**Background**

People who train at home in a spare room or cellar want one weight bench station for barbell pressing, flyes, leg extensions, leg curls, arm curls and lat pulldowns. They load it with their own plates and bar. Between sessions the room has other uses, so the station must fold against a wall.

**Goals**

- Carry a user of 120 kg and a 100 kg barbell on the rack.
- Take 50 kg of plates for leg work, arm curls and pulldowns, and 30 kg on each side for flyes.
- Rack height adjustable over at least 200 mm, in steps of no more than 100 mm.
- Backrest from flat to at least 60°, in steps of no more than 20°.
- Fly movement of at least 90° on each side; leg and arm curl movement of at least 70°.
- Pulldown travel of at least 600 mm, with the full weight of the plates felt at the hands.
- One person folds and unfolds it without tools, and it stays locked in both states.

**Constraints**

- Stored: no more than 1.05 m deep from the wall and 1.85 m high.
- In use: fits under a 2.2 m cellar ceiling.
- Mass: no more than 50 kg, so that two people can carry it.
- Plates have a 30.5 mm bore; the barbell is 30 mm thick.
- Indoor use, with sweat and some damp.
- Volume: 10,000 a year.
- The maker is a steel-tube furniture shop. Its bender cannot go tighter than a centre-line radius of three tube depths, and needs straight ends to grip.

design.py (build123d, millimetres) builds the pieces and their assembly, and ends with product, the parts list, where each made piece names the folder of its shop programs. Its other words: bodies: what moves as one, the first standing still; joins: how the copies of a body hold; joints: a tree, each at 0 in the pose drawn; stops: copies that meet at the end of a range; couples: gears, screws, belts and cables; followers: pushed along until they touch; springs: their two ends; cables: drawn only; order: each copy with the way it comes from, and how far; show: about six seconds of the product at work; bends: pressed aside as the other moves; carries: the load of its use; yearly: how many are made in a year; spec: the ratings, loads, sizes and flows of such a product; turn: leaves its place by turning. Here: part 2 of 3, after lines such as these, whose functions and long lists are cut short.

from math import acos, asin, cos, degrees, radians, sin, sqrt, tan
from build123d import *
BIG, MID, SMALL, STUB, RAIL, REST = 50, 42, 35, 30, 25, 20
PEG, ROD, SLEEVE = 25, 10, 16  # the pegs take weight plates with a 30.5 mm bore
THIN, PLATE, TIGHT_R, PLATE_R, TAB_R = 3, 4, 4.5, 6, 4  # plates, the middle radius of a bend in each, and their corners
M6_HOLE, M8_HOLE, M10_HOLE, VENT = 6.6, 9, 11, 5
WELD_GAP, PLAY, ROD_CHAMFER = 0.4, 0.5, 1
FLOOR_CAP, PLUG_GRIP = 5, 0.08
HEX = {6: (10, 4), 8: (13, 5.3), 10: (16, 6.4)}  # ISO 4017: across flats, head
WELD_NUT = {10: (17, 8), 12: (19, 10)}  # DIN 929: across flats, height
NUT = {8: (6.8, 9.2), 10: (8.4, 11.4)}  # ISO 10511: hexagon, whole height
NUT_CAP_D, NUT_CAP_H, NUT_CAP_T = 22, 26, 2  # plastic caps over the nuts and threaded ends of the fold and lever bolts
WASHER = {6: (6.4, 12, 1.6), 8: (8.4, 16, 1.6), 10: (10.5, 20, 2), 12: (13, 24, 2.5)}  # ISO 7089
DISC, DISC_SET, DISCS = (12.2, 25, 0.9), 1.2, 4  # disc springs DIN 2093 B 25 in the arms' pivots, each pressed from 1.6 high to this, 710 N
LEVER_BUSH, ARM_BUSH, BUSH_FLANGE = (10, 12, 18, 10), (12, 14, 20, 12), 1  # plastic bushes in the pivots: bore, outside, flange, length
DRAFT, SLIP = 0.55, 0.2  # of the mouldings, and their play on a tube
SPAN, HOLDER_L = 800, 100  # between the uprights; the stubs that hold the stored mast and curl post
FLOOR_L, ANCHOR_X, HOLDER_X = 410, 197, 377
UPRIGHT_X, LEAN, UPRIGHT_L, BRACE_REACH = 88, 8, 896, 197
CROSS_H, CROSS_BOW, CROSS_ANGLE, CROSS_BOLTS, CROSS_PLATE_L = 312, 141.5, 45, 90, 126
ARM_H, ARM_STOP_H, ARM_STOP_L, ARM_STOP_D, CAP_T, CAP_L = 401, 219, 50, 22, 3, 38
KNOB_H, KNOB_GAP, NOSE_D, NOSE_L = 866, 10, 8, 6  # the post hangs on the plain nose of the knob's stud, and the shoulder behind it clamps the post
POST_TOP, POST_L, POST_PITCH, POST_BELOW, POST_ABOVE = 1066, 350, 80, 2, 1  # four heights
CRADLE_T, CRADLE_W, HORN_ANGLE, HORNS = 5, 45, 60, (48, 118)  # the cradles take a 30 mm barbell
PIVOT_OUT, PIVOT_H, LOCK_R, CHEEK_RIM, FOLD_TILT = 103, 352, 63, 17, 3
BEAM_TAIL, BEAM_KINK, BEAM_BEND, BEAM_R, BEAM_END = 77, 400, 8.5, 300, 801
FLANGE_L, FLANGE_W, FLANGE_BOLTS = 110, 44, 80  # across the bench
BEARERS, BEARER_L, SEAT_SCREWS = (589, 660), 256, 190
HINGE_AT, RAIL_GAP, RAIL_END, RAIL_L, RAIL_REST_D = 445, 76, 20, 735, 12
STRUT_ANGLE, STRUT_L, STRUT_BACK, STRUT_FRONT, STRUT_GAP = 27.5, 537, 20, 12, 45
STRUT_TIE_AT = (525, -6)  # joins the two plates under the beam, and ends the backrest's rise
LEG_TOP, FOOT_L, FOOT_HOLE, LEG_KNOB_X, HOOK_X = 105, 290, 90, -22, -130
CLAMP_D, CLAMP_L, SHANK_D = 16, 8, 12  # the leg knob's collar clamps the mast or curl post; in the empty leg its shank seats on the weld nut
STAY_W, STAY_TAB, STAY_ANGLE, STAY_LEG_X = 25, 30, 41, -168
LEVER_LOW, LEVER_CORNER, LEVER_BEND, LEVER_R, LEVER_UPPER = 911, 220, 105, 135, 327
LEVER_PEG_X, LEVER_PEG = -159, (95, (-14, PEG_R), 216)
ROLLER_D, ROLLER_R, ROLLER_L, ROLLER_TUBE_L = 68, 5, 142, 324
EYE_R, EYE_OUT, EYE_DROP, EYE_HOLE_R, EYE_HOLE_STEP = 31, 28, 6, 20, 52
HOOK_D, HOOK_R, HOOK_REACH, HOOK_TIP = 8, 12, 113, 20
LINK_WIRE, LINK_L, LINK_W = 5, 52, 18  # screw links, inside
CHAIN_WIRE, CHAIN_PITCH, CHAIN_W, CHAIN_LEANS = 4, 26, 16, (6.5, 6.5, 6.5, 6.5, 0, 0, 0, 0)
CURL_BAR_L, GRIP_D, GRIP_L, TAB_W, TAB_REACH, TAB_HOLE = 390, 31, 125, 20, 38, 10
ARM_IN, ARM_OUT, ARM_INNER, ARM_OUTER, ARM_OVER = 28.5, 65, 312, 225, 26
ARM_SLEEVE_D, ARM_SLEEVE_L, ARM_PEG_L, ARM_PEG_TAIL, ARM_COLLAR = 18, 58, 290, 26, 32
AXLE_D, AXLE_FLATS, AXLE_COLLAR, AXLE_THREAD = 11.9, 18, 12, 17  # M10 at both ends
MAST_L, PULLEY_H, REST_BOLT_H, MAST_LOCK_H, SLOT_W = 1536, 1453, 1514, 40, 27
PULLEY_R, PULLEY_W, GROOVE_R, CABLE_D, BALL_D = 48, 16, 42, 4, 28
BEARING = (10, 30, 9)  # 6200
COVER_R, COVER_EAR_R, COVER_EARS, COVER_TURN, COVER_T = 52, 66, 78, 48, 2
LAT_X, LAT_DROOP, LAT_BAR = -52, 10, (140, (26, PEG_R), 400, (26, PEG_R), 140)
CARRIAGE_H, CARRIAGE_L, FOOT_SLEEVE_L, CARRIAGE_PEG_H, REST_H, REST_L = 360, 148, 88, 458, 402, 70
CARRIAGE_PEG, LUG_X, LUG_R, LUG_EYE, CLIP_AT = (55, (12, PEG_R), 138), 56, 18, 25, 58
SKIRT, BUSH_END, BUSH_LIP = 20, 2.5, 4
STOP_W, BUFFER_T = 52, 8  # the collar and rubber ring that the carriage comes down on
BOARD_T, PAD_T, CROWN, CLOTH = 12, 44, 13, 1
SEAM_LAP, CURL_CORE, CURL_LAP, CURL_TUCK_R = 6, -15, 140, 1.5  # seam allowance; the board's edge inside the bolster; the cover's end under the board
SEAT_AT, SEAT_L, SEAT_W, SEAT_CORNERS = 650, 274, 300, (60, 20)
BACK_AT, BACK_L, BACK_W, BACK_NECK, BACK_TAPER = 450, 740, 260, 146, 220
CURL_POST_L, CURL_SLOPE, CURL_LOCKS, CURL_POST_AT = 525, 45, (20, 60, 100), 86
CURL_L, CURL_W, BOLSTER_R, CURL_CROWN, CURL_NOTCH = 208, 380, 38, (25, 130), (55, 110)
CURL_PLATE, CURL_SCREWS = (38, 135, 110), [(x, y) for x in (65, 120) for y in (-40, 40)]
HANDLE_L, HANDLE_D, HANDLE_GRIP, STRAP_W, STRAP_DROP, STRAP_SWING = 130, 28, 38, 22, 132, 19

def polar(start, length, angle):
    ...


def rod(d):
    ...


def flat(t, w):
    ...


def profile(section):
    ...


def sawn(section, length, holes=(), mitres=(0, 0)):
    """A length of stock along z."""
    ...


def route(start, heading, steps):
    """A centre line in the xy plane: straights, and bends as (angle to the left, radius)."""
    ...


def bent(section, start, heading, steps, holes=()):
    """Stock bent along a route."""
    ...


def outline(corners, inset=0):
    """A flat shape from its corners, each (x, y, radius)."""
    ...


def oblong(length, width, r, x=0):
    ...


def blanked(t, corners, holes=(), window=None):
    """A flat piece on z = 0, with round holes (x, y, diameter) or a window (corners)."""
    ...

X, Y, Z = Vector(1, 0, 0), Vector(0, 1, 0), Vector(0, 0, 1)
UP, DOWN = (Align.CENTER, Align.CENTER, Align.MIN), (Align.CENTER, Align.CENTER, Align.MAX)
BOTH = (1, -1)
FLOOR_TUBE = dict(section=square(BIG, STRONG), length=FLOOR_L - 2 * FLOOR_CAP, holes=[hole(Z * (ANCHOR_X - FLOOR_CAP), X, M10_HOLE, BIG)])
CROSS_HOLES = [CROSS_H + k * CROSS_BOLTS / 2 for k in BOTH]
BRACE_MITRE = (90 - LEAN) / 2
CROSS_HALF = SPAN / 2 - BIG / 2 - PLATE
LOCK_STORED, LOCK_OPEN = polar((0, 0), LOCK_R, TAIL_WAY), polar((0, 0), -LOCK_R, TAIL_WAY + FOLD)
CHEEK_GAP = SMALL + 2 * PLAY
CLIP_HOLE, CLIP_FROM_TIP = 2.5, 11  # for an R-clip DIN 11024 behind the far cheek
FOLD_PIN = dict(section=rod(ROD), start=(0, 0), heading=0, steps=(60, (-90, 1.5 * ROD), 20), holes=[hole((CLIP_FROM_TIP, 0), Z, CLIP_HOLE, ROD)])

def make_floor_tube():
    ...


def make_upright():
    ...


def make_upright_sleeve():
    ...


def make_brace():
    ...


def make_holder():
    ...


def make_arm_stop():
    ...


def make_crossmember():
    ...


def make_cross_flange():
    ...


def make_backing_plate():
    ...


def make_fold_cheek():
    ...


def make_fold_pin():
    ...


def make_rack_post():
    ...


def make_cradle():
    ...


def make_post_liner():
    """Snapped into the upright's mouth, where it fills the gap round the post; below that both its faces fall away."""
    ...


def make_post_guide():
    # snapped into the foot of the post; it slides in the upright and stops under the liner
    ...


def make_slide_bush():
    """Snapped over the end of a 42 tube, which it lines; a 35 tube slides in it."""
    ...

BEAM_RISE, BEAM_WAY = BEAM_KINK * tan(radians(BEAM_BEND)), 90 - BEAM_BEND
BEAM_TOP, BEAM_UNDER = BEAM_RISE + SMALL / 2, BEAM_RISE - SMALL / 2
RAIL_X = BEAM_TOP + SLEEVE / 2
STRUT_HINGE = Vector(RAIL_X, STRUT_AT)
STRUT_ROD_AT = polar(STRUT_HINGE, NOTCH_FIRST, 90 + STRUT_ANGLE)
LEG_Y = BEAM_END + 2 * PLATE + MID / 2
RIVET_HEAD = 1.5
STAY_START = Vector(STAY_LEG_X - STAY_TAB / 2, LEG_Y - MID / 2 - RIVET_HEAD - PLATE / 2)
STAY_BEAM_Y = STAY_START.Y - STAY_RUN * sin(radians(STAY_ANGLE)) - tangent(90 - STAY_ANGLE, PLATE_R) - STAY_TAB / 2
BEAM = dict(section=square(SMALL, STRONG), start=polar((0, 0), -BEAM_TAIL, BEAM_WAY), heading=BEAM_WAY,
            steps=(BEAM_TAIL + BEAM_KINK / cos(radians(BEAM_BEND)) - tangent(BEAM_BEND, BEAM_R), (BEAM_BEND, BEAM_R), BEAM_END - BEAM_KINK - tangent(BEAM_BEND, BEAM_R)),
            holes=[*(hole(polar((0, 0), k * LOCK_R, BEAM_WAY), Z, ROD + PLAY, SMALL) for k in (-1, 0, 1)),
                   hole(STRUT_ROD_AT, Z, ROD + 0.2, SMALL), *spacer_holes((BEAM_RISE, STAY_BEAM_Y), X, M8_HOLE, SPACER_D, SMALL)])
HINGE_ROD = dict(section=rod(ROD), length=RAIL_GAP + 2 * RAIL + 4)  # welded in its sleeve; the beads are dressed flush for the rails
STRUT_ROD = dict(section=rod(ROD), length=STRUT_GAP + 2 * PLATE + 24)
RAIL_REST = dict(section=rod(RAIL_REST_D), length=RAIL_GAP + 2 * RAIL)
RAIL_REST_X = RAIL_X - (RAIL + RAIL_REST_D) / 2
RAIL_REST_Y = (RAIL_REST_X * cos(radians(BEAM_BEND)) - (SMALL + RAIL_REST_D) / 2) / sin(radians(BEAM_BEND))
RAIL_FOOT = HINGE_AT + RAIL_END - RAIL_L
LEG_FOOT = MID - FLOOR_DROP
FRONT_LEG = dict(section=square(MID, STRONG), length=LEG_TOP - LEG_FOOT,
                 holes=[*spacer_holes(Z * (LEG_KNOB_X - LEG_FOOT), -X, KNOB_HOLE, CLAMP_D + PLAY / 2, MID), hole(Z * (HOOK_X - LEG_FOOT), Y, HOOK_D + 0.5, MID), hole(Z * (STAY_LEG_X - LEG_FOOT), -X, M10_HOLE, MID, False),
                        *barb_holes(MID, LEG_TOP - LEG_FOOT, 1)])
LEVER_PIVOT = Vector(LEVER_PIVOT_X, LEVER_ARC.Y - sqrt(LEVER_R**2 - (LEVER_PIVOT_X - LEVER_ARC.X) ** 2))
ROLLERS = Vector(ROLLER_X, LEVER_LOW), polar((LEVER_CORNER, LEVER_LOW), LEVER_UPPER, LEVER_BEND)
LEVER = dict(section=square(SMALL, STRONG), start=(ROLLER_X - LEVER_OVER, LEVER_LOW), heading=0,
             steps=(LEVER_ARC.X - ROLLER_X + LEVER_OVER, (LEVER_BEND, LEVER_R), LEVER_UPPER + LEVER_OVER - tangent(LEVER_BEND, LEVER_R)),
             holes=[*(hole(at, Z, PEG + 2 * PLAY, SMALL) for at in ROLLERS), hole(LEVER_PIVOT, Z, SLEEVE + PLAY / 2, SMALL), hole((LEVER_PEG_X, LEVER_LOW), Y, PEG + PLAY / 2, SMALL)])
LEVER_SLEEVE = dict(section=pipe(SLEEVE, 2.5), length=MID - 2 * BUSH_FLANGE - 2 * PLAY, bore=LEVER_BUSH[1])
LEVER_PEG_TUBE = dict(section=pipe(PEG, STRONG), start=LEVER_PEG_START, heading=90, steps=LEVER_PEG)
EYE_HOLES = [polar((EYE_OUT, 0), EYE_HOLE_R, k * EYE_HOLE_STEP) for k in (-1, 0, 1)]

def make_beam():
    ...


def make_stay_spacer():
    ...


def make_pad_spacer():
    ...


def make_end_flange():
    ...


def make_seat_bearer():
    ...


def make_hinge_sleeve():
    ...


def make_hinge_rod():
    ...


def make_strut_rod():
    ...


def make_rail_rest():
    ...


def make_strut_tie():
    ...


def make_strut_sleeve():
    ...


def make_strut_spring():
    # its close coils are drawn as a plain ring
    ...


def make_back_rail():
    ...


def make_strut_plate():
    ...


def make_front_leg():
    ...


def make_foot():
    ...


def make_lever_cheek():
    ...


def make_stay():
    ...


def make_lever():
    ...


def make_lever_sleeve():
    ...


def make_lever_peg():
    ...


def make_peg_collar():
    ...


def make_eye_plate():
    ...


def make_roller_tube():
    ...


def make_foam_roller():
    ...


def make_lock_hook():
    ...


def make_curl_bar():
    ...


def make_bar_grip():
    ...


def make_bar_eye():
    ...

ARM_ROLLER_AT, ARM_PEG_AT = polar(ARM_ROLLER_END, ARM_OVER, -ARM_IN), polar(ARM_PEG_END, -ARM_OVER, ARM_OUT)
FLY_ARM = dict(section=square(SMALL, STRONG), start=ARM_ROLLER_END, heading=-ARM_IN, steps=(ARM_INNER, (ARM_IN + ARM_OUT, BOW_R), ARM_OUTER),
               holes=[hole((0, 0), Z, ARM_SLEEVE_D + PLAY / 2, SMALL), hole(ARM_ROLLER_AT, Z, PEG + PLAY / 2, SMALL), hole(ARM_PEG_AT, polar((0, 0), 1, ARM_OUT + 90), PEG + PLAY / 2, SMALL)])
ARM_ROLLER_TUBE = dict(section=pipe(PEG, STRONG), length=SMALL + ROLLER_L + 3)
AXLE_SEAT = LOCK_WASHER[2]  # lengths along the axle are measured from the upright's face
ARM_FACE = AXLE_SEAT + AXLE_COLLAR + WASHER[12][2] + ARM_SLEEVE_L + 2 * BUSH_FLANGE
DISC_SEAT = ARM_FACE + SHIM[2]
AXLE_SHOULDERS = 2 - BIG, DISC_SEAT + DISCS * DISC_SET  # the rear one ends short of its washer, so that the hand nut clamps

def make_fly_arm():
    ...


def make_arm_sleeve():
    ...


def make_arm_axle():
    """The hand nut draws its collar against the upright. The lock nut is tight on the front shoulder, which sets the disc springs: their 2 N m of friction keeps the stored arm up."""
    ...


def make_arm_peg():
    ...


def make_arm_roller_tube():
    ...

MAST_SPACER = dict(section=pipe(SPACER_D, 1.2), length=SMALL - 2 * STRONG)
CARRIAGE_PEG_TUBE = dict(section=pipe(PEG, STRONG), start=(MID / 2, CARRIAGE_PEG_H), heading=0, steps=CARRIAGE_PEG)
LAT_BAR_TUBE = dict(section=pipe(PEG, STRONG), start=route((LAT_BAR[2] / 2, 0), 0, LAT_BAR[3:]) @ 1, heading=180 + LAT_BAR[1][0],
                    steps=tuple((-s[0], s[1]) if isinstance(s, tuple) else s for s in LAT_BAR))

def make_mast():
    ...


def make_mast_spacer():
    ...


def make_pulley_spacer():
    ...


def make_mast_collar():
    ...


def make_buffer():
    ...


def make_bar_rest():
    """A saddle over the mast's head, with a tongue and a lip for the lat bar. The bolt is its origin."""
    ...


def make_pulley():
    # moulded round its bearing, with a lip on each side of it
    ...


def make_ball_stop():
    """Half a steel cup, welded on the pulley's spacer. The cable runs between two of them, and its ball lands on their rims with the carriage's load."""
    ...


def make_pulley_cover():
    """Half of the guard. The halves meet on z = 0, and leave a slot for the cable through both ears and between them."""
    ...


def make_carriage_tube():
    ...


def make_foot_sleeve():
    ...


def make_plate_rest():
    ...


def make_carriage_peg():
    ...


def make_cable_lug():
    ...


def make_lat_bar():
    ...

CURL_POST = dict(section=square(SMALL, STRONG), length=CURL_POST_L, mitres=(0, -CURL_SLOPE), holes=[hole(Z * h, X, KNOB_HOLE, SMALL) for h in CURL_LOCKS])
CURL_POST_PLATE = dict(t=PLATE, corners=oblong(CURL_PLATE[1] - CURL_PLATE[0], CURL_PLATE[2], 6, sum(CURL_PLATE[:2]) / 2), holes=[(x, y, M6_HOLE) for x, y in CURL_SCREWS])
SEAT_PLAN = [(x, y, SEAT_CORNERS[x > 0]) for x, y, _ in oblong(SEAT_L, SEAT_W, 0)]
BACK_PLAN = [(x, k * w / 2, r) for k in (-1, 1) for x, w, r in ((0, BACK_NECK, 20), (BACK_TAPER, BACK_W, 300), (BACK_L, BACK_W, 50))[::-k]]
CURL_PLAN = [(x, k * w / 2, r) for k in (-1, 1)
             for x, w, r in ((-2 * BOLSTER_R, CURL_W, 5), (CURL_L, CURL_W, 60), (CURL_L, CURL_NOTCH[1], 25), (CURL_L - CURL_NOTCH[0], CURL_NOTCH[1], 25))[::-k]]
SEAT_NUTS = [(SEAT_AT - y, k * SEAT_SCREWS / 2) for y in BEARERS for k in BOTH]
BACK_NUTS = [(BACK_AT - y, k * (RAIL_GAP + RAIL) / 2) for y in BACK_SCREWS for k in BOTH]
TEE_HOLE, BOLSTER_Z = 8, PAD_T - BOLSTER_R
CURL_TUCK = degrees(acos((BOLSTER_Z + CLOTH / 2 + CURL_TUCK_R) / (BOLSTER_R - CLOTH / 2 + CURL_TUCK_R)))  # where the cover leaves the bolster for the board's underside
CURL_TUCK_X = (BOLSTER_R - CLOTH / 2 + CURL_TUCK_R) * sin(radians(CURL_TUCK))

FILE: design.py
CURL_WRAP = (180 + CURL_TUCK, BOLSTER_R - CLOTH / 2), (-CURL_TUCK, CURL_TUCK_R), CURL_LAP - CURL_TUCK_X
CURL_FLAT = CURL_L - CURL_CROWN[1] * sin(radians(CURL_CROWN[0]))

def board(plan, nuts, start=-BACK_L):
    with BuildPart() as ply:
        with BuildSketch():
            add(outline(plan, CLOTH))
            split(bisect_by=Plane.YZ.offset(start))
            with Locations(nuts):
                Circle(TEE_HOLE / 2, mode=Mode.SUBTRACT)
        extrude(amount=BOARD_T)
    return ply.part


def crowned(plan, inset, bottom):
    """The pad's shape inside its side strip, so far under the face's outside."""
    with BuildPart() as pad:
        with BuildSketch(Plane.XY.offset(bottom)):
            add(outline(plan, CLOTH + inset))
        extrude(amount=PAD_T - inset - bottom)
        fillet(pad.faces().sort_by(Axis.Z)[-1].edges(), CROWN - inset)
    return pad.part


SEAM = PAD_T - CROWN - 1


def face_panel(plan):
    with BuildPart() as panel:
        add(crowned(plan, 0, SEAM - SEAM_LAP))
        add(crowned(plan, CLOTH, BOARD_T), mode=Mode.SUBTRACT)
    return panel.part


def band(plan, out, inside, z, height):
    with BuildPart() as strip:
        with BuildSketch(Plane.XY.offset(z)):
            add(outline(plan, -out))
            add(outline(plan, inside), mode=Mode.SUBTRACT)
        extrude(amount=height)
    return strip.part


TRIM_T, TRIM_RIB, TRIM_END, TIP_L, TIP_W, TIP_T, TIP_SCREW, WELT_D, STAPLE_SINK = 1.2, 1.8, 67, 22, 16, 3, 9, 3, 0.3


def edge_trim(plan, start=-BACK_L):
    """Ribbed strip over the cover's raw edge, sold by the metre."""
    with BuildPart() as trim:
        add(band(plan, TRIM_T, 0, 0, BOARD_T))
        for k in range(4):
            add(band(plan, TRIM_T + 1, 0, k * (BOARD_T - TRIM_RIB) / 3, TRIM_RIB))
        split(bisect_by=Plane.YZ.offset(start))
    return trim.part


def curl_shape(inset):
    """The curl pad seen from its end, so far under the cover's outside: bolster, flat and crown."""
    angle, r = CURL_CROWN
    with BuildPart() as shape:
        with BuildSketch(Plane.XZ):
            with BuildLine():
                top = Line((0, PAD_T - inset), (CURL_FLAT, PAD_T - inset))
                crown = JernArc(top @ 1, X, r - inset, -angle - 2)
                Polyline(crown @ 1, ((crown @ 1).X, 0), (0, 0), top @ 0)
            make_face()
            with Locations((0, BOLSTER_Z)):
                Circle(BOLSTER_R - inset)
        extrude(amount=CURL_W, both=True)
    return shape.part


def make_seat_board():
    return board(SEAT_PLAN, SEAT_NUTS)


def make_seat_foam():
    return crowned(SEAT_PLAN, CLOTH, BOARD_T)


def make_seat_face():
    return face_panel(SEAT_PLAN)


def make_seat_side():
    return band(SEAT_PLAN, 0, CLOTH, 0, SEAM)


def make_back_board():
    return board(BACK_PLAN, BACK_NUTS)


def make_back_foam():
    return crowned(BACK_PLAN, CLOTH, BOARD_T)


def make_back_face():
    return face_panel(BACK_PLAN)


def make_back_side():
    return band(BACK_PLAN, 0, CLOTH, 0, SEAM)


def make_curl_board():
    return board(CURL_PLAN, CURL_SCREWS, CURL_CORE)


def make_curl_foam():
    with BuildPart() as foam:
        with BuildSketch():
            add(outline(CURL_PLAN, CLOTH))
        extrude(amount=PAD_T, both=True)
        add(curl_shape(CLOTH), mode=Mode.INTERSECT)
        with Locations((CURL_CORE, 0, 0)):
            Box(2 * CURL_L, CURL_W, BOARD_T, align=(Align.MIN, Align.CENTER, Align.MIN), mode=Mode.SUBTRACT)
    return foam.part


def make_curl_face():
    # it goes round the bolster and on under the board, where staples and the post's plate hold it
    # the seam allowances of face and side, turned in behind the welt, are left off
    angle, r = CURL_CROWN
    with BuildPart() as panel:
        with BuildSketch():
            add(outline(CURL_PLAN))
        extrude(amount=2 * PAD_T, both=True)
        start = route((CURL_FLAT, PAD_T - CLOTH / 2), 0, ((-angle - 2, r - CLOTH / 2),)) @ 1
        with Locations(Plane.XZ):
            add(bent(flat(CLOTH, 2 * CURL_W), start, 178 - angle, ((angle + 2, r - CLOTH / 2), CURL_FLAT, *CURL_WRAP)), mode=Mode.INTERSECT)
        with Locations(CURL_SCREWS):
            Cylinder(TEE_HOLE / 2, BOARD_T, mode=Mode.SUBTRACT)
    return panel.part


def make_curl_side():
    with BuildPart() as side:
        add(band(CURL_PLAN, 0, CLOTH, -PAD_T, 2 * PAD_T))
        add(curl_shape(CLOTH), mode=Mode.INTERSECT)
    return side.part


def make_curl_post():
    return sawn(**CURL_POST)


def make_curl_plate():
    return blanked(**CURL_POST_PLATE)


# ---------------------------------------------------------------- bought parts
def hexagon(flats, height, align=UP):
    """A hexagon with its corners turned off at 45 degrees."""
    with BuildPart() as body:
        Cylinder(flats / sqrt(3), height, align=UP)
        chamfer(body.edges().filter_by(GeomType.CIRCLE), flats * 0.06)
        with BuildSketch():
            RegularPolygon(flats / 2 - 0.01, 6, major_radius=False)
        extrude(amount=height, mode=Mode.INTERSECT)
    return body.part


def make_bolt(d, length):
    with BuildPart() as bolt:
        add(hexagon(*HEX[d]))
        Cylinder(d / 2, length, align=DOWN)
    return bolt.part


def make_lock_nut(d):
    with BuildPart() as nut:
        add(hexagon(HEX[d][0], NUT[d][0]))
        with Locations((0, 0, NUT[d][0])):
            Cone(HEX[d][0] * 0.47, HEX[d][0] * 0.4, NUT[d][1] - NUT[d][0], align=UP)
        Hole(d / 2)
    return nut.part


def make_nut_cap():
    with BuildPart() as cap:
        Cylinder(NUT_CAP_D / 2, NUT_CAP_H, align=UP)
        fillet(cap.edges().sort_by(Axis.Z)[-1], 1.5 * NUT_CAP_T)
        with BuildSketch():
            RegularPolygon((HEX[10][0] - PLUG_GRIP) / 2, 6, major_radius=False)
        extrude(amount=NUT_CAP_H - NUT_CAP_T, mode=Mode.SUBTRACT)
    return cap.part


LABEL_W, LABEL_L, LABEL_T, LABEL_H = 40, 80, 0.2, 760  # on the uprights' outer sides, at this height along them


def make_warning_label():
    # its print is left off
    return blanked(LABEL_T, oblong(LABEL_W, LABEL_L, 3))


def make_washer(bore, outside, t):
    with BuildPart() as washer:
        Cylinder(outside / 2, t, align=UP)
        Hole(bore / 2)
    return washer.part


def make_disc_spring():
    bore, outside, t = DISC
    with BuildPart() as disc:
        with BuildSketch(Plane.XZ):
            Polygon((outside / 2, 0), (outside / 2, t), (bore / 2, DISC_SET), (bore / 2, DISC_SET - t), align=None)
        revolve(axis=Axis.Z)
    return disc.part


def make_weld_nut(d):
    # its pilot and weld pips are left off
    with BuildPart() as nut:
        add(hexagon(*WELD_NUT[d]))
        Hole(d / 2)
    return nut.part


def make_stop_cap():
    with BuildPart() as cap:
        Cylinder(ARM_STOP_D / 2 + CAP_T, CAP_L, align=DOWN)
        fillet(cap.edges().sort_by(Axis.Z)[-1], CAP_T / 2)
        with Locations((0, 0, -CAP_T)):
            Cylinder(ARM_STOP_D / 2 - SLIP, CAP_L, align=DOWN, mode=Mode.SUBTRACT)
    return cap.part


def make_rivet_nut():
    with BuildPart() as nut:
        Cylinder(8, RIVET_HEAD, align=UP)
        Cylinder(M10_HOLE / 2, 16.5, align=DOWN)
        Hole(4)
    return nut.part


def make_tee_nut():
    # its four prongs are left off
    with BuildPart() as nut:
        Cylinder(9.5, 1.3, align=UP)
        Cylinder(TEE_HOLE / 2, 7.7, align=DOWN)
        Hole(3)
    return nut.part


def make_staple():
    with BuildPart() as staple:
        with Locations((0, 0, 0.65)):
            Box(12.8, 0.95, 10, align=DOWN)
        Box(11.5, 2, 10, align=DOWN, mode=Mode.SUBTRACT)
    return staple.part


def make_curl_welt():
    """Piping in the seam between the curl pad's face and side."""
    wall = outline(CURL_PLAN, -WELT_D / 2).face()
    pad = extrude(wall, PAD_T, both=True) & curl_shape(WELT_D / 2)
    seam = Wire([e for e in pad.edges() if wall.outer_wire().distance_to((e.center().X, e.center().Y)) < 0.01 and abs(e.center().Z) > 0.01 and abs((e % 0.5).Z) < 0.99])
    with BuildPart() as welt:
        with BuildSketch(Plane(seam @ 0, z_dir=seam % 0)):
            Circle(WELT_D / 2)
        sweep(path=seam)
    return welt.part


def make_trim_tip():
    """The shield that ends the trim; its screw is the origin."""
    with BuildPart() as tip:
        with BuildSketch():
            with BuildLine():
                for k in BOTH:
                    RadiusArc((TIP_SCREW - TIP_L, 0), (TIP_SCREW, k * TIP_W / 2), k * TIP_L * 1.5)
                Line((TIP_SCREW, -TIP_W / 2), (TIP_SCREW, TIP_W / 2))
            make_face()
        extrude(amount=TIP_T)
        fillet(tip.faces().sort_by(Axis.Z)[-1].edges().filter_by(GeomType.CIRCLE), TIP_T / 2)
        Hole(1.6)
    return tip.part


def make_tip_screw():
    with BuildPart() as screw:
        Cylinder(3, 2, align=UP)
        fillet(screw.edges().sort_by(Axis.Z)[-1], 1.5)
        Cylinder(1.5, 16, align=DOWN)
        with Locations((0, 0, 2)):
            for turn in (0, 90):
                Box(3, 0.7, 2.4, rotation=(0, 0, turn), mode=Mode.SUBTRACT)
    return screw.part


def make_bush(bore, outside, flange, length):
    with BuildPart() as bush:
        Cylinder(flange / 2, BUSH_FLANGE, align=UP)
        Cylinder(outside / 2, length - BUSH_FLANGE, align=DOWN)
        Hole(bore / 2 + 0.04)
    return bush.part


def make_r_clip():
    """Its straight leg lies on x, through a pin along z."""
    return bent(rod(2), (18.8, 0), 180, (35.2, (-259.5, 4.8), (130, 4), (-101, ROD / 2 + 1.05), (101, 4)))


def make_plug(section, head=4, deep=13, rim=0, dome=None):
    # a hollow plug for the end of that tube; its ribs are drawn as one band
    solid = {key: size for key, size in section.items() if key != "wall"}
    with BuildPart() as plug:
        with BuildSketch():
            offset(profile(solid), rim) if rim else add(profile(solid))
        extrude(amount=head)
        fillet(plug.faces().sort_by(Axis.Z)[-1].edges(), dome or min(head * 0.6, 2.5))
        with BuildSketch():
            offset(profile(solid), PLUG_GRIP / 2 - section["wall"])
            offset(amount=-1.6, mode=Mode.SUBTRACT)
        extrude(amount=-deep)
    return plug.part


RACK_KNOB, LEG_KNOB, HAND_NUT = (50, 32, 6), (60, 34, 14), (50, 27, 12)  # across, high, hub
RACK_THREAD, SHANK_L = KNOB_GAP + WELD_NUT[12][1] + (BIG - MID) / 2, MID + 1
RACK_STUD, LEG_STUD = ((12, RACK_THREAD), (NOSE_D, RACK_THREAD + NOSE_L)), ((CLAMP_D, CLAMP_L), (SHANK_D, SHANK_L), (ROD, SHANK_L + ROD))  # steps: diameter, reach from the hub
INSERT_D, INSERT_DEEP = 14, 18


def make_knob(d, height, hub):
    with BuildPart() as knob:
        with BuildSketch(Plane.XY.offset(hub)) as star:
            Circle(d / 2)
            with PolarLocations(d * 0.56, 7):
                Circle(d * 0.13, mode=Mode.SUBTRACT)
            fillet(star.vertices(), d * 0.06)
        extrude(amount=height - hub)
        with Locations((0, 0, height - 1.6 * d)):
            Sphere(1.6 * d, rotation=(90, 0, 0), mode=Mode.INTERSECT)
        Cylinder(10, hub, align=UP)
        Cylinder(INSERT_D / 2, INSERT_DEEP, align=UP, mode=Mode.SUBTRACT)
    return knob.part


def make_knob_insert(stud=()):
    with BuildPart() as insert:
        Cylinder(INSERT_D / 2, INSERT_DEEP, align=UP)
        for d, reach in stud:
            Cylinder(d / 2, reach, align=DOWN)
        if not stud:
            Cylinder(ROD / 2, INSERT_DEEP - 2, align=UP, mode=Mode.SUBTRACT)
    return insert.part


def make_bearing_ring(inside, outside):
    with BuildPart() as ring:
        Cylinder(outside / 2, BEARING[2], align=UP)
        Hole(inside / 2)
    return ring.part

def oval(wire, length, width):
    """A closed link in the xy plane, by its inside sizes. It hangs down -y from the inside of its top."""
    r = (width + wire) / 2
    return bent(rod(wire), (r, -length + width / 2), 90, (length - width, (180, r), length - width, (180, r)))

def make_screw_link():
    with BuildPart() as link:
        add(oval(LINK_WIRE, LINK_L, LINK_W))
        with Locations(Plane(((LINK_W + LINK_WIRE) / 2, -LINK_L / 2 - 10, 0), X, Y)):
            add(hexagon(8, 20))
    return link.part


SLACK = 0.1  # between links that hang in each other
CHAIN_JOINTS = [Vector()]
for lean in CHAIN_LEANS:
    CHAIN_JOINTS.append(polar(CHAIN_JOINTS[-1], CHAIN_PITCH - SLACK, lean - 90))


def make_chain():
    link = oval(CHAIN_WIRE, CHAIN_PITCH, CHAIN_W - 2 * CHAIN_WIRE).solid()
    return Part([Pos(CHAIN_JOINTS[k]) * Rot(0, 0, lean) * Rot(0, 90 * (k % 2), 0) * link for k, lean in enumerate(CHAIN_LEANS)])


CABLE_EYE_L, FERRULE_L = 16, 18


def make_cable_eye():
    """The cable's loop round a thimble, and its swaged sleeve."""
    with BuildPart() as eye:
        add(oval(CABLE_D, CABLE_EYE_L, 9))
        with Locations(Plane((0, -CABLE_EYE_L - 1, 0), X, -Y)):
            Cylinder(4, FERRULE_L, align=UP)
    return eye.part


def make_cable_ball():
    """Slipped over the sleeve of the eye at the bar's end; the same origin."""
    with BuildPart() as ball:
        with Locations((0, -CABLE_EYE_L - 3 - BALL_D / 2, 0)):
            Sphere(BALL_D / 2)
            Cylinder(4.1, BALL_D, rotation=(90, 0, 0), mode=Mode.SUBTRACT)
    return ball.part


def make_spring_clip():
    # three turns of 3 mm wire round the peg, drawn as rings, and two handles
    r = PEG / 2 + 1.45
    with BuildPart() as clip:
        with Locations([(0, 0, z) for z in (-2.6, 0, 2.6)]):
            Torus(r, 1.5)
        for k in BOTH:
            with Locations(Plane((k * r, 0, 2.6 * k), Y, X)):
                add(bent(rod(2.6), (0, 0), 0, (54, (160, 6), 16)))
    return clip.part


def make_handle_tube():
    with BuildPart() as tube:
        Cylinder(HANDLE_D / 2, HANDLE_L)
        Hole(HANDLE_D / 2 - 2)
    return tube.part


def make_handle_grip():
    with BuildPart() as grip:
        Cylinder(HANDLE_GRIP / 2, HANDLE_L - 8)
        fillet(grip.edges().filter_by(GeomType.CIRCLE), 3)
        Hole(HANDLE_D / 2)
    return grip.part


def make_handle_strap():
    """Webbing through the tube, round the post and down to the ring."""
    top = 1.5 - sqrt((HANDLE_D / 2 - 2) ** 2 - STRAP_W**2 / 4)
    half = ((HANDLE_L / 2 + 3, top), (HANDLE_L / 2 + 3, -16), (MID / 2 + 8, -104), (3.3, -STRAP_DROP + 16), (3.3, -STRAP_DROP - 3.25))
    with BuildPart() as webbing:
        with BuildSketch(Plane.ZY):
            Polygon(*half[::-1], *((-x, y) for x, y in half), align=None)
            offset(amount=-1.5, mode=Mode.SUBTRACT, kind=Kind.INTERSECTION)
        extrude(amount=STRAP_W / 2, both=True)
    return webbing.part


def make_handle_ring():
    r = STRAP_W / 2 + 1
    return bent(rod(3.5), (-r, -STRAP_DROP), 0, (2 * r, (-90, 3), 2, (-180, r + 3), 2, (-90, 3)))


# ---------------------------------------------------------------- places
# Each frame lies in a side view: x to the right, y up, z toward the near side.
def lay(at, heading, depth=0):
    """Lays a piece's z along this heading."""
    return Location(Plane(Vector(at) + Z * depth, polar((0, 0), 1, heading - 90), polar((0, 0), 1, heading)))


def across(at, depth, side=1):
    """Points a piece's z to the near (1) or far (-1) side, so far from the middle."""
    return Pos(Vector(at) + Z * depth * side) * Rot(90 - 90 * side, 0, 0)


def ends(place, length):
    """Both ends of a straight tube, looking out."""
    return [place * Rot(180, 0, 0), place * Pos(0, 0, length)]


def tips(frame, tube, back=0):
    """Both ends of a bent tube, looking out."""
    line = route(tube["start"], tube["heading"], tube["steps"])
    return [frame * Location(Plane(line @ k, Z, (line % k) * (2 * k - 1))) * Pos(0, 0, -back) for k in (0, 1)]


def pair(frame, gap, t):
    """Two like plates with this gap between them."""
    return [frame * Pos(0, 0, gap / 2), frame * Pos(0, 0, -gap / 2 - t)]


def staples(frame, plan, layer, shift, pitch=160):
    # one row holds the cover to the board's edge; a second, hidden in the trim's groove, holds the trim over it
    # they stand 30 apart all round; a few along the straight edges are drawn
    shape = outline(plan).face()
    edges = [e for e in shape.edges().filter_by(GeomType.LINE) if e.length > 35 and (plan is not CURL_PLAN or e.center().X > 0)]
    spots = [(e @ ((k + 0.5) / n), e % 0.5) for e in edges for n in [max(round(e.length / pitch), 1)] for k in range(n)]
    looks = [(p, t, t.cross(Z) * (-1 if shape.is_inside(p + t.cross(Z)) else 1)) for p, t in spots]
    return [frame * Location(Plane(p + t * shift + out * (layer - STAPLE_SINK) + Z * BOARD_T / 2 + X * (TRIM_END if plan is CURL_PLAN and p.X < TRIM_END else 0), t, out)) for p, t, out in looks]


SIDE = Location(Plane.XZ)
FLIP = Rot(180, 0, 0)
RACK = SIDE * Pos(UPRIGHT_X, BIG) * Rot(0, 0, -LEAN)
FLOORS = [SIDE * Pos(0, 0, k * SPAN / 2) for k in BOTH]
RACKS = [RACK * Pos(0, 0, k * SPAN / 2) for k in BOTH]
FOLDER = RACK * Pos(-PIVOT_OUT, PIVOT_H)
BENCH = FOLDER * Rot(0, 0, LEAN - FOLD_TILT)
STRUT = BENCH * Pos(STRUT_HINGE) * Rot(0, 0, 90 + STRUT_ANGLE)
ARM_X = BUSH_FLANGE + ARM_SLEEVE_L / 2 - BIG / 2 - ARM_FACE
ARMS = [rack * Pos(ARM_X, ARM_H) * Rot(0, -90 * k, 0) for rack, k in zip(RACKS, BOTH)]
CURL, TOWER = (floor * Pos(HOLDER_X, BIG) for floor in FLOORS)
SEAT, BACK = BENCH * lay((BEAM_TOP + RAIL, SEAT_AT), 0), BENCH * lay((RAIL_X + RAIL / 2, BACK_AT), 0)
CURL_PAD = CURL * lay((0, CURL_POST_L), 90 - CURL_SLOPE) * Pos(-CURL_POST_AT, 0, PLATE + CLOTH)
PADS = {"Seat": (SEAT, SEAT_PLAN, SEAT_NUTS), "Back": (BACK, BACK_PLAN, BACK_NUTS), "Curl": (CURL_PAD, CURL_PLAN, CURL_SCREWS)}
HOOK_LEAN = degrees(asin((HOOK_X - LEVER_PEG_X - PEG / 2 - HOOK_D / 2) / HOOK_REACH))  # it leans on the peg
HOOK = BENCH * Pos(HOOK_X, LEG_Y) * Rot(0, 0, HOOK_LEAN) * Rot(0, -90, 0)
EYE = BENCH * Pos(ROLLERS[1]) * Rot(0, 0, LEVER_BEND - 90) * Pos(0, -EYE_DROP)
CHAIN_EYE = (EYE * Pos(EYE_HOLES[1])).position
TOP_LINK = Pos(CHAIN_EYE) * SIDE * Rot(0, 0, CHAIN_LEANS[0]) * Pos(0, 0.3 - M10_HOLE / 2)
CHAIN = TOP_LINK * Pos(0, SLACK - LINK_L) * Rot(0, 0, -CHAIN_LEANS[0])
LOW_LINK = CHAIN * Pos(CHAIN_JOINTS[-1])
CURLER = LOW_LINK * Pos(0, 0.2 - LINK_L - TAB_HOLE / 2 - TAB_REACH)
LAT = TOWER * Pos(LAT_X, MAST_L + 2 * THIN + PEG / 2) * Rot(0, 0, -LAT_DROOP)
LAT_LINK = LAT * Pos(-TAB_REACH, THIN / 2 + 1.8, -(LINK_W + 2) / 2) * Rot(0, 0, LAT_DROOP) * Rot(0, 90, 0)
LAT_CABLE = TOWER * Pos(LAT_X - TAB_REACH - LINK_WIRE / 2 + 0.8, PULLEY_H + COVER_R + 16.5, 1.5) * Rot(0, 0, 78) * Rot(0, 90, 0)
LUG_LINK = TOWER * Pos(LUG_X, CARRIAGE_PEG_H + LUG_EYE + TAB_HOLE / 2 - 0.2 + LINK_L)
LUG_CABLE = LUG_LINK * Pos(0, -SLACK) * Rot(0, 0, 180) * Rot(0, 90, 0)
HANDLE = RACKS[0] * Pos(0, POST_TOP + CRADLE_T + HANDLE_GRIP / 2) * Rot(0, 0, -STRAP_SWING)
BUSH_OUT = BUSH_END + BUSH_LIP
CARRIAGE_TIP, LEVER_TIP = tips(TOWER, CARRIAGE_PEG_TUBE)[1], tips(BENCH, LEVER_PEG_TUBE)[1]

AT = {
    "Floor tube": [f * lay((FLOOR_CAP, BIG / 2), 0) for f in FLOORS],
    "Upright": [r * lay((0, 0), 90) for r in RACKS],
    "Warning label": [r * across((0, LABEL_H), BIG / 2, k) for r, k in zip(RACKS, BOTH)],
    "Upright sleeve": [r * at for r in RACKS for at in (*(across((0, h), -BIG / 2) for h in CROSS_HOLES), lay((-BIG / 2, ARM_H), 0))],
    "Brace": [f * lay((UPRIGHT_X + BIG / 2 / cos(radians(LEAN)) + BRACE_REACH, BIG), 90 + BRACE_MITRE) for f in FLOORS],
    "Holder": [f * lay((HOLDER_X, BIG), 90) for f in FLOORS],
    "Arm stop": [r * lay((BIG / 2, ARM_STOP_H), 180) for r in RACKS],
    "Stop cap": [r * lay((-BIG / 2 - ARM_STOP_L, ARM_STOP_H), 180) for r in RACKS],
    "Rack weld nut": [r * lay((BIG / 2, KNOB_H), 0) for r in RACKS],
    "Weld nut": [BENCH * lay((LEG_KNOB_X, LEG_Y + MID / 2), 90)],
    "Crossmember": [RACK * Location(Plane((0, CROSS_H), -Z, Y))],
    "Cross flange": [RACK * across((0, CROSS_H), CROSS_HALF, k) for k in BOTH],
    "Backing plate": [RACK * across((0, CROSS_H), (SPAN + BIG) / 2, k) for k in BOTH],
    "Fold cheek": pair(FOLDER, CHEEK_GAP, PLATE),
    "Fold pin": [FOLDER * Pos(LOCK_STORED + Z * (CHEEK_GAP / 2 + PLATE + 1 - FOLD_PIN["steps"][0])) * Rot(0, -90, 0)],
    "Rack post": [r * lay((0, POST_TOP - POST_L), 90) for r in RACKS],
    "Cradle": [r * Pos(0, POST_TOP) for r in RACKS],
    "Post liner": [r * lay((0, UPRIGHT_L), 90) for r in RACKS],
    "Post guide": [r * lay((0, POST_TOP - POST_L), -90) for r in RACKS],
    "Rack knob": [r * lay((MID / 2 + RACK_THREAD, KNOB_H), 0) for r in RACKS],
    "Beam": [BENCH],
    "End flange": [BENCH * lay((BEAM_RISE, BEAM_END + k * PLATE), 90) for k in (0, 1)],
    "Seat bearer": [BENCH * across((BEAM_TOP + RAIL / 2, y), -BEARER_L / 2) for y in BEARERS],
    "Hinge sleeve": [BENCH * across((RAIL_X, HINGE_AT), PLAY - RAIL_GAP / 2)],
    "Hinge rod": [BENCH * across((RAIL_X, HINGE_AT), -HINGE_ROD["length"] / 2)],
    "Strut rod": [BENCH * across(STRUT_ROD_AT, -STRUT_ROD["length"] / 2)],
    "Back rail": [BENCH * lay((RAIL_X, RAIL_FOOT), 90, k * (RAIL_GAP + RAIL) / 2) for k in BOTH],
    "Rail rest": [BENCH * across((RAIL_REST_X, RAIL_REST_Y), -RAIL_REST["length"] / 2)],
    "Strut plate": pair(STRUT, STRUT_GAP, PLATE),
    "Strut tie": [STRUT * across(STRUT_TIE_AT, -STRUT_GAP / 2)],
    "Strut sleeve": [STRUT * across((0, 0), STRUT_GAP / 2, k) for k in BOTH],
    "Strut spring": [STRUT],
    "Front leg": [BENCH * lay((LEG_FOOT, LEG_Y), 0)],
    "Foot": [BENCH * across((LEG_FOOT - MID / 2, LEG_Y), -FOOT_L / 2)],
    "Lever cheek": pair(BENCH * Pos(LEVER_PIVOT), MID, THIN),
    "Stay": [BENCH],
    "Stay spacer": [BENCH * lay((BEAM_UNDER, STAY_BEAM_Y), 0)],
    "Pad spacer": [frame * Pos(x, y, 0) * FLIP for frame, plan, nuts in (PADS["Seat"], PADS["Back"]) for x, y in nuts],
    "Rivet nut": [BENCH * lay((STAY_LEG_X, LEG_Y - MID / 2), -90)],
    "Leg knob": [BENCH * lay((LEG_KNOB_X, LEG_Y + MID / 2 - SHANK_L), -90)],
    "Lever": [BENCH],
    "Lever sleeve": [BENCH * across(LEVER_PIVOT, -LEVER_SLEEVE["length"] / 2)],
    "Lever peg": [BENCH],
    "Bumper": tips(BENCH, LEVER_PEG_TUBE)[:1],
    "Eye plate": [EYE * Pos(0, 0, -PLATE / 2)],
    "Roller tube": [BENCH * across(at, -ROLLER_TUBE_L / 2) for at in ROLLERS],
    "Foam roller": [*(BENCH * across(at, SMALL / 2, k) for at in ROLLERS for k in BOTH), *(arm * across(ARM_ROLLER_AT, SMALL / 2 + 3, k) for arm, k in zip(ARMS, BOTH))],
    "Lock hook": [HOOK],
    "Screw link": [TOP_LINK * Rot(0, -90, 0), LOW_LINK * Rot(0, 180, 0), LAT_LINK, LUG_LINK],
    "Chain": [CHAIN],
    "Curl bar": [CURLER * Pos(0, 0, -CURL_BAR_L / 2)],
    "Bar eye": [CURLER * Location(Plane(-X * THIN / 2, Y, X)), LAT * Location(Plane(-Y * THIN / 2, -X, Y))],
    "Fly arm": ARMS,
    "Arm sleeve": [arm * Pos(0, 0, -ARM_SLEEVE_L / 2) for arm in ARMS],
    "Arm peg": [arm * lay(ARM_PEG_AT, ARM_OUT + 90) * Pos(0, 0, -ARM_PEG_TAIL) for arm in ARMS],
    "Arm roller tube": [arm * across(ARM_ROLLER_AT, -SMALL / 2, k) for arm, k in zip(ARMS, BOTH)],
    "Arm axle": [r * lay((-BIG / 2, ARM_H), 180) for r in RACKS],
    "Hand nut": [r * lay((BIG / 2 + WASHER[10][2], ARM_H), 0) for r in RACKS],
    "Mast": [TOWER * lay((0, 0), 90)],
    "Mast spacer": [TOWER * across((0, REST_BOLT_H), -MAST_SPACER["length"] / 2)],
    "Pulley spacer": [TOWER * across((0, PULLEY_H), BEARING[2] / 2, k) for k in BOTH],
    "Mast collar": [TOWER * lay((0, CARRIAGE_H - BUSH_OUT - BUFFER_T - THIN), 90)],
    "Buffer": [TOWER * lay((0, CARRIAGE_H - BUSH_OUT - BUFFER_T), 90)],
    "Bar rest": [TOWER * lay((0, REST_BOLT_H), 90)],
    "Pulley": [TOWER * Pos(0, PULLEY_H)],
    **{f"Bearing {ring} ring": [TOWER * Pos(0, PULLEY_H, -BEARING[2] / 2)] for ring in ("inner", "outer")},
    "Pulley cover": [TOWER * Pos(0, PULLEY_H) * Rot(0, 0, COVER_TURN) * turn for turn in (Rot(), FLIP)],
    "Carriage tube": [TOWER * lay((0, CARRIAGE_H), 90)],
    "Foot sleeve": [TOWER * lay((0, BUSH_OUT), 90)],
    "Plate rest": [TOWER * lay((MID / 2, y), 0) for y in (REST_H, BUSH_OUT + FOOT_SLEEVE_L / 2)],
    "Carriage peg": [TOWER],
    "Cable lug": [TOWER * lay((LUG_X + THIN / 2, CARRIAGE_PEG_H), 180)],
    "Spring clip": [CARRIAGE_TIP * Pos(0, 0, CLIP_AT - CARRIAGE_PEG[2]) * Rot(0, 0, 180), LEVER_TIP * Pos(0, 0, CLIP_AT - LEVER_PEG[2]),
                    *(arm * lay(ARM_PEG_AT, ARM_OUT + 90) * Pos(0, 0, ARM_COLLAR + CLIP_AT) * Rot(0, 0, 90 + 90 * k) for arm, k in zip(ARMS, BOTH))],  # the arms' clips point forward, clear of the uprights
    "Lat bar": [LAT * Location(Plane((0, 0), Z, Y))],
    "Cable eye": [LAT_CABLE, LUG_CABLE],
    "Cable ball": [LAT_CABLE],
    "Curl post": [CURL * lay((0, 0), 90)],
    "Curl plate": [CURL_PAD * Pos(0, 0, -PLATE - CLOTH)],
    **{f"Handle {part}": [HANDLE] for part in ("tube", "grip", "strap", "ring")},
    **{f"{pad} {layer}": [PADS[pad][0]] for pad in PADS for layer in ("board", "foam", "face", "side", "trim")},
    "Curl welt": [CURL_PAD],
    "Trim tip": [CURL_PAD * Location(Plane((TRIM_END - TIP_SCREW, k * CURL_W / 2, BOARD_T / 2), X, Y * k)) for k in BOTH],
    "Tee nut": [frame * Pos(x, y, BOARD_T) for frame, plan, nuts in PADS.values() for x, y in nuts],
}
STAPLES = {f"{name} {part}": staples(frame, plan, layer, shift) for name, (frame, plan, nuts) in PADS.items() for part, layer, shift in (("side", 0, 8), ("trim", TRIM_T, -8))}
STAPLES["Curl side"] += [CURL_PAD * Location(Plane((CURL_TUCK_X + 12, k * y, STAPLE_SINK - CLOTH), Y, -Z)) for k in BOTH for y in (80, 120, 160)]  # through the cover's end

AT |= {
    "Rack knob stud": AT["Rack knob"],
    "Leg knob stud": AT["Leg knob"],
    "Hand nut insert": AT["Hand nut"],
    "Ball stop": AT["Pulley cover"],
    "Tip screw": [at * Pos(0, 0, TIP_T) for at in AT["Trim tip"]],
    "Staple": [at for pad in STAPLES.values() for at in pad],
    "Peg collar": [LEVER_TIP * Pos(0, 0, 6 - LEVER_PEG[2]), *(at * Pos(0, 0, ARM_PEG_TAIL + ARM_COLLAR) for at in AT["Arm peg"]), CARRIAGE_TIP * Pos(0, 0, 1 - CARRIAGE_PEG[2])],
    "Slide bush": [AT["Front leg"][0] * Pos(0, 0, FRONT_LEG["length"]), *ends(AT["Carriage tube"][0], CARRIAGE_L), *ends(AT["Foot sleeve"][0], FOOT_SLEEVE_L)],
    "Lever bush": ends(AT["Lever sleeve"][0], LEVER_SLEEVE["length"]),
    "Arm bush": [end for at in AT["Arm sleeve"] for end in ends(at, ARM_SLEEVE_L)],
    "R-clip": [AT["Fold pin"][0] * Pos(CLIP_FROM_TIP, 0) * Rot(0, 90, 0) * FLIP],
    "Holder plug": [at * Pos(0, 0, HOLDER_L) for at in AT["Holder"]],
    "Floor plug": [end for at in AT["Floor tube"] for end in ends(at, FLOOR_TUBE["length"])],
    "Foot plug": ends(AT["Foot"][0], FOOT_L),
    "Arm plug": [tips(BENCH, BEAM)[0], *tips(BENCH, LEVER), *(tip for arm in ARMS for tip in tips(arm, FLY_ARM))],
    "Rail plug": [*(end for at in AT["Seat bearer"] for end in ends(at, BEARER_L)), *(end for at in AT["Back rail"] for end in ends(at, RAIL_L))],
    "Rest plug": [at * Pos(0, 0, REST_L) for at in AT["Plate rest"]],
    "Peg plug": [LEVER_TIP, CARRIAGE_TIP, *(end for at in AT["Arm peg"] for end in ends(at, ARM_PEG_L)),
                 *(at * FLIP for at in AT["Arm roller tube"])],
    "Roller plug": [*(end for at in AT["Roller tube"] for end in ends(at, ROLLER_TUBE_L)), *(at * Pos(0, 0, ARM_ROLLER_TUBE["length"]) for at in AT["Arm roller tube"])],
    "Bar plug": ends(AT["Curl bar"][0], CURL_BAR_L),
    "Lat plug": tips(AT["Lat bar"][0], LAT_BAR_TUBE),
}
AT["Bar grip"] = [at * Pos(0, 0, -GRIP_L) for at in AT["Bar plug"] + AT["Lat plug"]]

# Bolts: thread, length, and for each copy the face under its washer and the grip to the nut's washer (none: it goes into a thread, with a locking patch).
# The three pivots turn on the plain shanks of DIN 931 bolts, whose nuts are run up only until there is no shake.
PIVOT_THREADS = {"Fold bolt": 26, "Lever bolt": 26, "Strut bolt": 32}
BOLTS = {
    "Frame bolt": (10, 75, [(RACK * across((0, h), (SPAN + BIG) / 2 + THIN, k), THIN + BIG + PLATE) for k in BOTH for h in CROSS_HOLES]),
    "Fold bolt": (10, 70, [(FOLDER * Pos(0, 0, CHEEK_GAP / 2 + PLATE), CHEEK_GAP + 2 * PLATE)]),
    "Flange bolt": (10, 25, [(BENCH * lay((BEAM_RISE, BEAM_END + 2 * PLATE), 90, k * FLANGE_BOLTS / 2), 2 * PLATE) for k in BOTH]),
    "Lever bolt": (10, 75, [(BENCH * across(LEVER_PIVOT, MID / 2 + THIN), MID + 2 * THIN)]),
    "Strut bolt": (10, 160, [(BENCH * across(STRUT_HINGE, RAIL_GAP / 2 + RAIL), RAIL_GAP + 2 * RAIL)]),
    "Rest bolt": (10, 60, [(TOWER * across((0, REST_BOLT_H), SMALL / 2 + THIN), SMALL + 2 * THIN)]),
    "Pulley bolt": (10, 55, [(TOWER * across((0, PULLEY_H), SMALL / 2), SMALL)]),
    "Stay bolt": (8, 55, [(BENCH * lay((BEAM_TOP, STAY_BEAM_Y), 0), SMALL + PLATE)]),
    "Stay screw": (8, 25, [(BENCH * lay((STAY_LEG_X, STAY_START.Y - PLATE / 2), -90), None)]),
    "Pad screw": (6, 40, [(frame * Pos(x, y, -RAIL) * FLIP, None) for frame, plan, nuts in (PADS["Seat"], PADS["Back"]) for x, y in nuts]),
    "Curl screw": (6, 20, [(CURL_PAD * Pos(x, y, -PLATE - CLOTH) * FLIP, None) for x, y in CURL_SCREWS]),
}
CAPPED = "Fold bolt", "Lever bolt"  # their ends stand out where hands and knees pass; the strut bolt's lies under the back pad
SETS, CAPS = {}, {}  # each bolt's washer, then the far washer and the nut; a capped bolt's cap and nut


def enter(name, place):
    """Adds a copy, and gives its name."""
    AT.setdefault(name, []).append(place)
    return f"{name}-{len(AT[name])}"


for name, (d, length, seats) in BOLTS.items():
    t = WASHER[d][2]
    for face, grip in seats:
        far = [enter(f"Washer M{d}", face * Pos(0, 0, -grip) * FLIP), enter(f"Lock nut M{d}", face * Pos(0, 0, -grip - t) * FLIP)] if grip else []
        SETS[enter(name, face * Pos(0, 0, t))] = [enter(f"Washer M{d}", face), *far]
        if name in CAPPED:
            CAPS[name] = enter("Nut cap", AT[f"Lock nut M{d}"][-1]), far[-1]
AXLE_SETS = [[enter(name, axle * at) for name, at in (("Washer M10", Pos(0, 0, -BIG) * FLIP), ("Lock washer", Pos(0, 0, AXLE_SEAT) * FLIP), ("Washer M12", Pos(0, 0, AXLE_SEAT + AXLE_COLLAR)),
                                                      ("Shim ring", Pos(0, 0, ARM_FACE)), *(("Disc spring", Pos(0, 0, DISC_SEAT + (k + 1 - k % 2) * DISC_SET) * Rot(180 * (k + 1), 0, 0)) for k in range(DISCS)),
                                                      ("Washer M10", Pos(0, 0, AXLE_SHOULDERS[1])), ("Lock nut M10", Pos(0, 0, AXLE_SHOULDERS[1] + WASHER[10][2])))] for axle in AT["Arm axle"]]


def placed(name, piece):
    return [at * piece for at in AT[name]]


if __name__ == "__main__":
    assembly = Compound(children=[
        *placed("Floor tube", make_floor_tube()),  # Floor tube
        *placed("Upright", make_upright()),  # Upright
        *placed("Upright sleeve", make_upright_sleeve()),  # Upright sleeve
        *placed("Brace", make_brace()),  # Brace
        *placed("Holder", make_holder()),  # Holder
        *placed("Arm stop", make_arm_stop()),  # Arm stop
        *placed("Crossmember", make_crossmember()),  # Crossmember
        *placed("Cross flange", make_cross_flange()),  # Cross flange
        *placed("Backing plate", make_backing_plate()),  # Backing plate
        *placed("Fold cheek", make_fold_cheek()),  # Fold cheek
        *placed("Fold pin", make_fold_pin()),  # Fold pin
        *placed("Rack post", make_rack_post()),  # Rack post
        *placed("Cradle", make_cradle()),  # Cradle
        *placed("Post liner", make_post_liner()),  # Post liner
        *placed("Post guide", make_post_guide()),  # Post guide
        *placed("Beam", make_beam()),  # Beam
        *placed("End flange", make_end_flange()),  # End flange
        *placed("Seat bearer", make_seat_bearer()),  # Seat bearer
        *placed("Hinge sleeve", make_hinge_sleeve()),  # Hinge sleeve
        *placed("Hinge rod", make_hinge_rod()),  # Hinge rod
        *placed("Strut rod", make_strut_rod()),  # Strut rod
        *placed("Back rail", make_back_rail()),  # Back rail
        *placed("Strut plate", make_strut_plate()),  # Strut plate
        *placed("Strut tie", make_strut_tie()),  # Strut tie
        *placed("Strut sleeve", make_strut_sleeve()),  # Strut sleeve
        *placed("Strut spring", make_strut_spring()),  # Strut spring
        *placed("Rail rest", make_rail_rest()),  # Rail rest
        *placed("Front leg", make_front_leg()),  # Front leg
        *placed("Foot", make_foot()),  # Foot
        *placed("Lever cheek", make_lever_cheek()),  # Lever cheek
        *placed("Stay", make_stay()),  # Stay
        *placed("Stay spacer", make_stay_spacer()),  # Stay spacer
        *placed("Pad spacer", make_pad_spacer()),  # Pad spacer
        *placed("Slide bush", make_slide_bush()),  # Slide bush
        *placed("Lever", make_lever()),  # Lever
        *placed("Lever sleeve", make_lever_sleeve()),  # Lever sleeve
        *placed("Lever peg", make_lever_peg()),  # Lever peg
        *placed("Peg collar", make_peg_collar()),  # Peg collar
        *placed("Eye plate", make_eye_plate()),  # Eye plate
        *placed("Roller tube", make_roller_tube()),  # Roller tube
        *placed("Foam roller", make_foam_roller()),  # Foam roller
        *placed("Lock hook", make_lock_hook()),  # Lock hook
        *placed("Curl bar", make_curl_bar()),  # Curl bar
        *placed("Bar eye", make_bar_eye()),  # Bar eye
        *placed("Bar grip", make_bar_grip()),  # Bar grip
        *placed("Fly arm", make_fly_arm()),  # Fly arm
        *placed("Arm sleeve", make_arm_sleeve()),  # Arm sleeve
        *placed("Arm axle", make_arm_axle()),  # Arm axle
        *placed("Arm peg", make_arm_peg()),  # Arm peg
        *placed("Arm roller tube", make_arm_roller_tube()),  # Arm roller tube
        *placed("Mast", make_mast()),  # Mast
        *placed("Mast spacer", make_mast_spacer()),  # Mast spacer
        *placed("Pulley spacer", make_pulley_spacer()),  # Pulley spacer
        *placed("Mast collar", make_mast_collar()),  # Mast collar
        *placed("Buffer", make_buffer()),  # Buffer
        *placed("Bar rest", make_bar_rest()),  # Bar rest
        *placed("Pulley", make_pulley()),  # Pulley
        *placed("Pulley cover", make_pulley_cover()),  # Pulley cover
        *placed("Ball stop", make_ball_stop()),  # Ball stop
        *placed("Carriage tube", make_carriage_tube()),  # Carriage tube
        *placed("Foot sleeve", make_foot_sleeve()),  # Foot sleeve
        *placed("Plate rest", make_plate_rest()),  # Plate rest
        *placed("Carriage peg", make_carriage_peg()),  # Carriage peg
        *placed("Cable lug", make_cable_lug()),  # Cable lug
        *placed("Lat bar", make_lat_bar()),  # Lat bar
        *placed("Curl post", make_curl_post()),  # Curl post
        *placed("Curl plate", make_curl_plate()),  # Curl plate
        *placed("Seat board", make_seat_board()),  # Seat board
        *placed("Seat foam", make_seat_foam()),  # Seat foam
        *placed("Seat face", make_seat_face()),  # Seat face
        *placed("Seat side", make_seat_side()),  # Seat side
        *placed("Seat trim", edge_trim(SEAT_PLAN)),  # Seat trim
        *placed("Back board", make_back_board()),  # Back board
        *placed("Back foam", make_back_foam()),  # Back foam
        *placed("Back face", make_back_face()),  # Back face
        *placed("Back side", make_back_side()),  # Back side
        *placed("Back trim", edge_trim(BACK_PLAN)),  # Back trim
        *placed("Curl board", make_curl_board()),  # Curl board
        *placed("Curl foam", make_curl_foam()),  # Curl foam
        *placed("Curl face", make_curl_face()),  # Curl face
        *placed("Curl side", make_curl_side()),  # Curl side
        *placed("Curl trim", edge_trim(CURL_PLAN, TRIM_END)),  # Curl trim
        *placed("Curl welt", make_curl_welt()),  # Curl welt
        *placed("Trim tip", make_trim_tip()),  # Trim tip
        *placed("Tip screw", make_tip_screw()),  # Tip screw
        *placed("Tee nut", make_tee_nut()),  # Tee nut
        *placed("Staple", make_staple()),  # Staple
        *placed("Weld nut", make_weld_nut(10)),  # Weld nut
        *placed("Rack weld nut", make_weld_nut(12)),  # Rack weld nut
        *placed("Rivet nut", make_rivet_nut()),  # Rivet nut
        *placed("Rack knob", make_knob(*RACK_KNOB)),  # Rack knob
        *placed("Rack knob stud", make_knob_insert(RACK_STUD)),  # Rack knob stud
        *placed("Leg knob", make_knob(*LEG_KNOB)),  # Leg knob
        *placed("Leg knob stud", make_knob_insert(LEG_STUD)),  # Leg knob stud
        *placed("Hand nut", make_knob(*HAND_NUT)),  # Hand nut
        *placed("Hand nut insert", make_knob_insert()),  # Hand nut insert
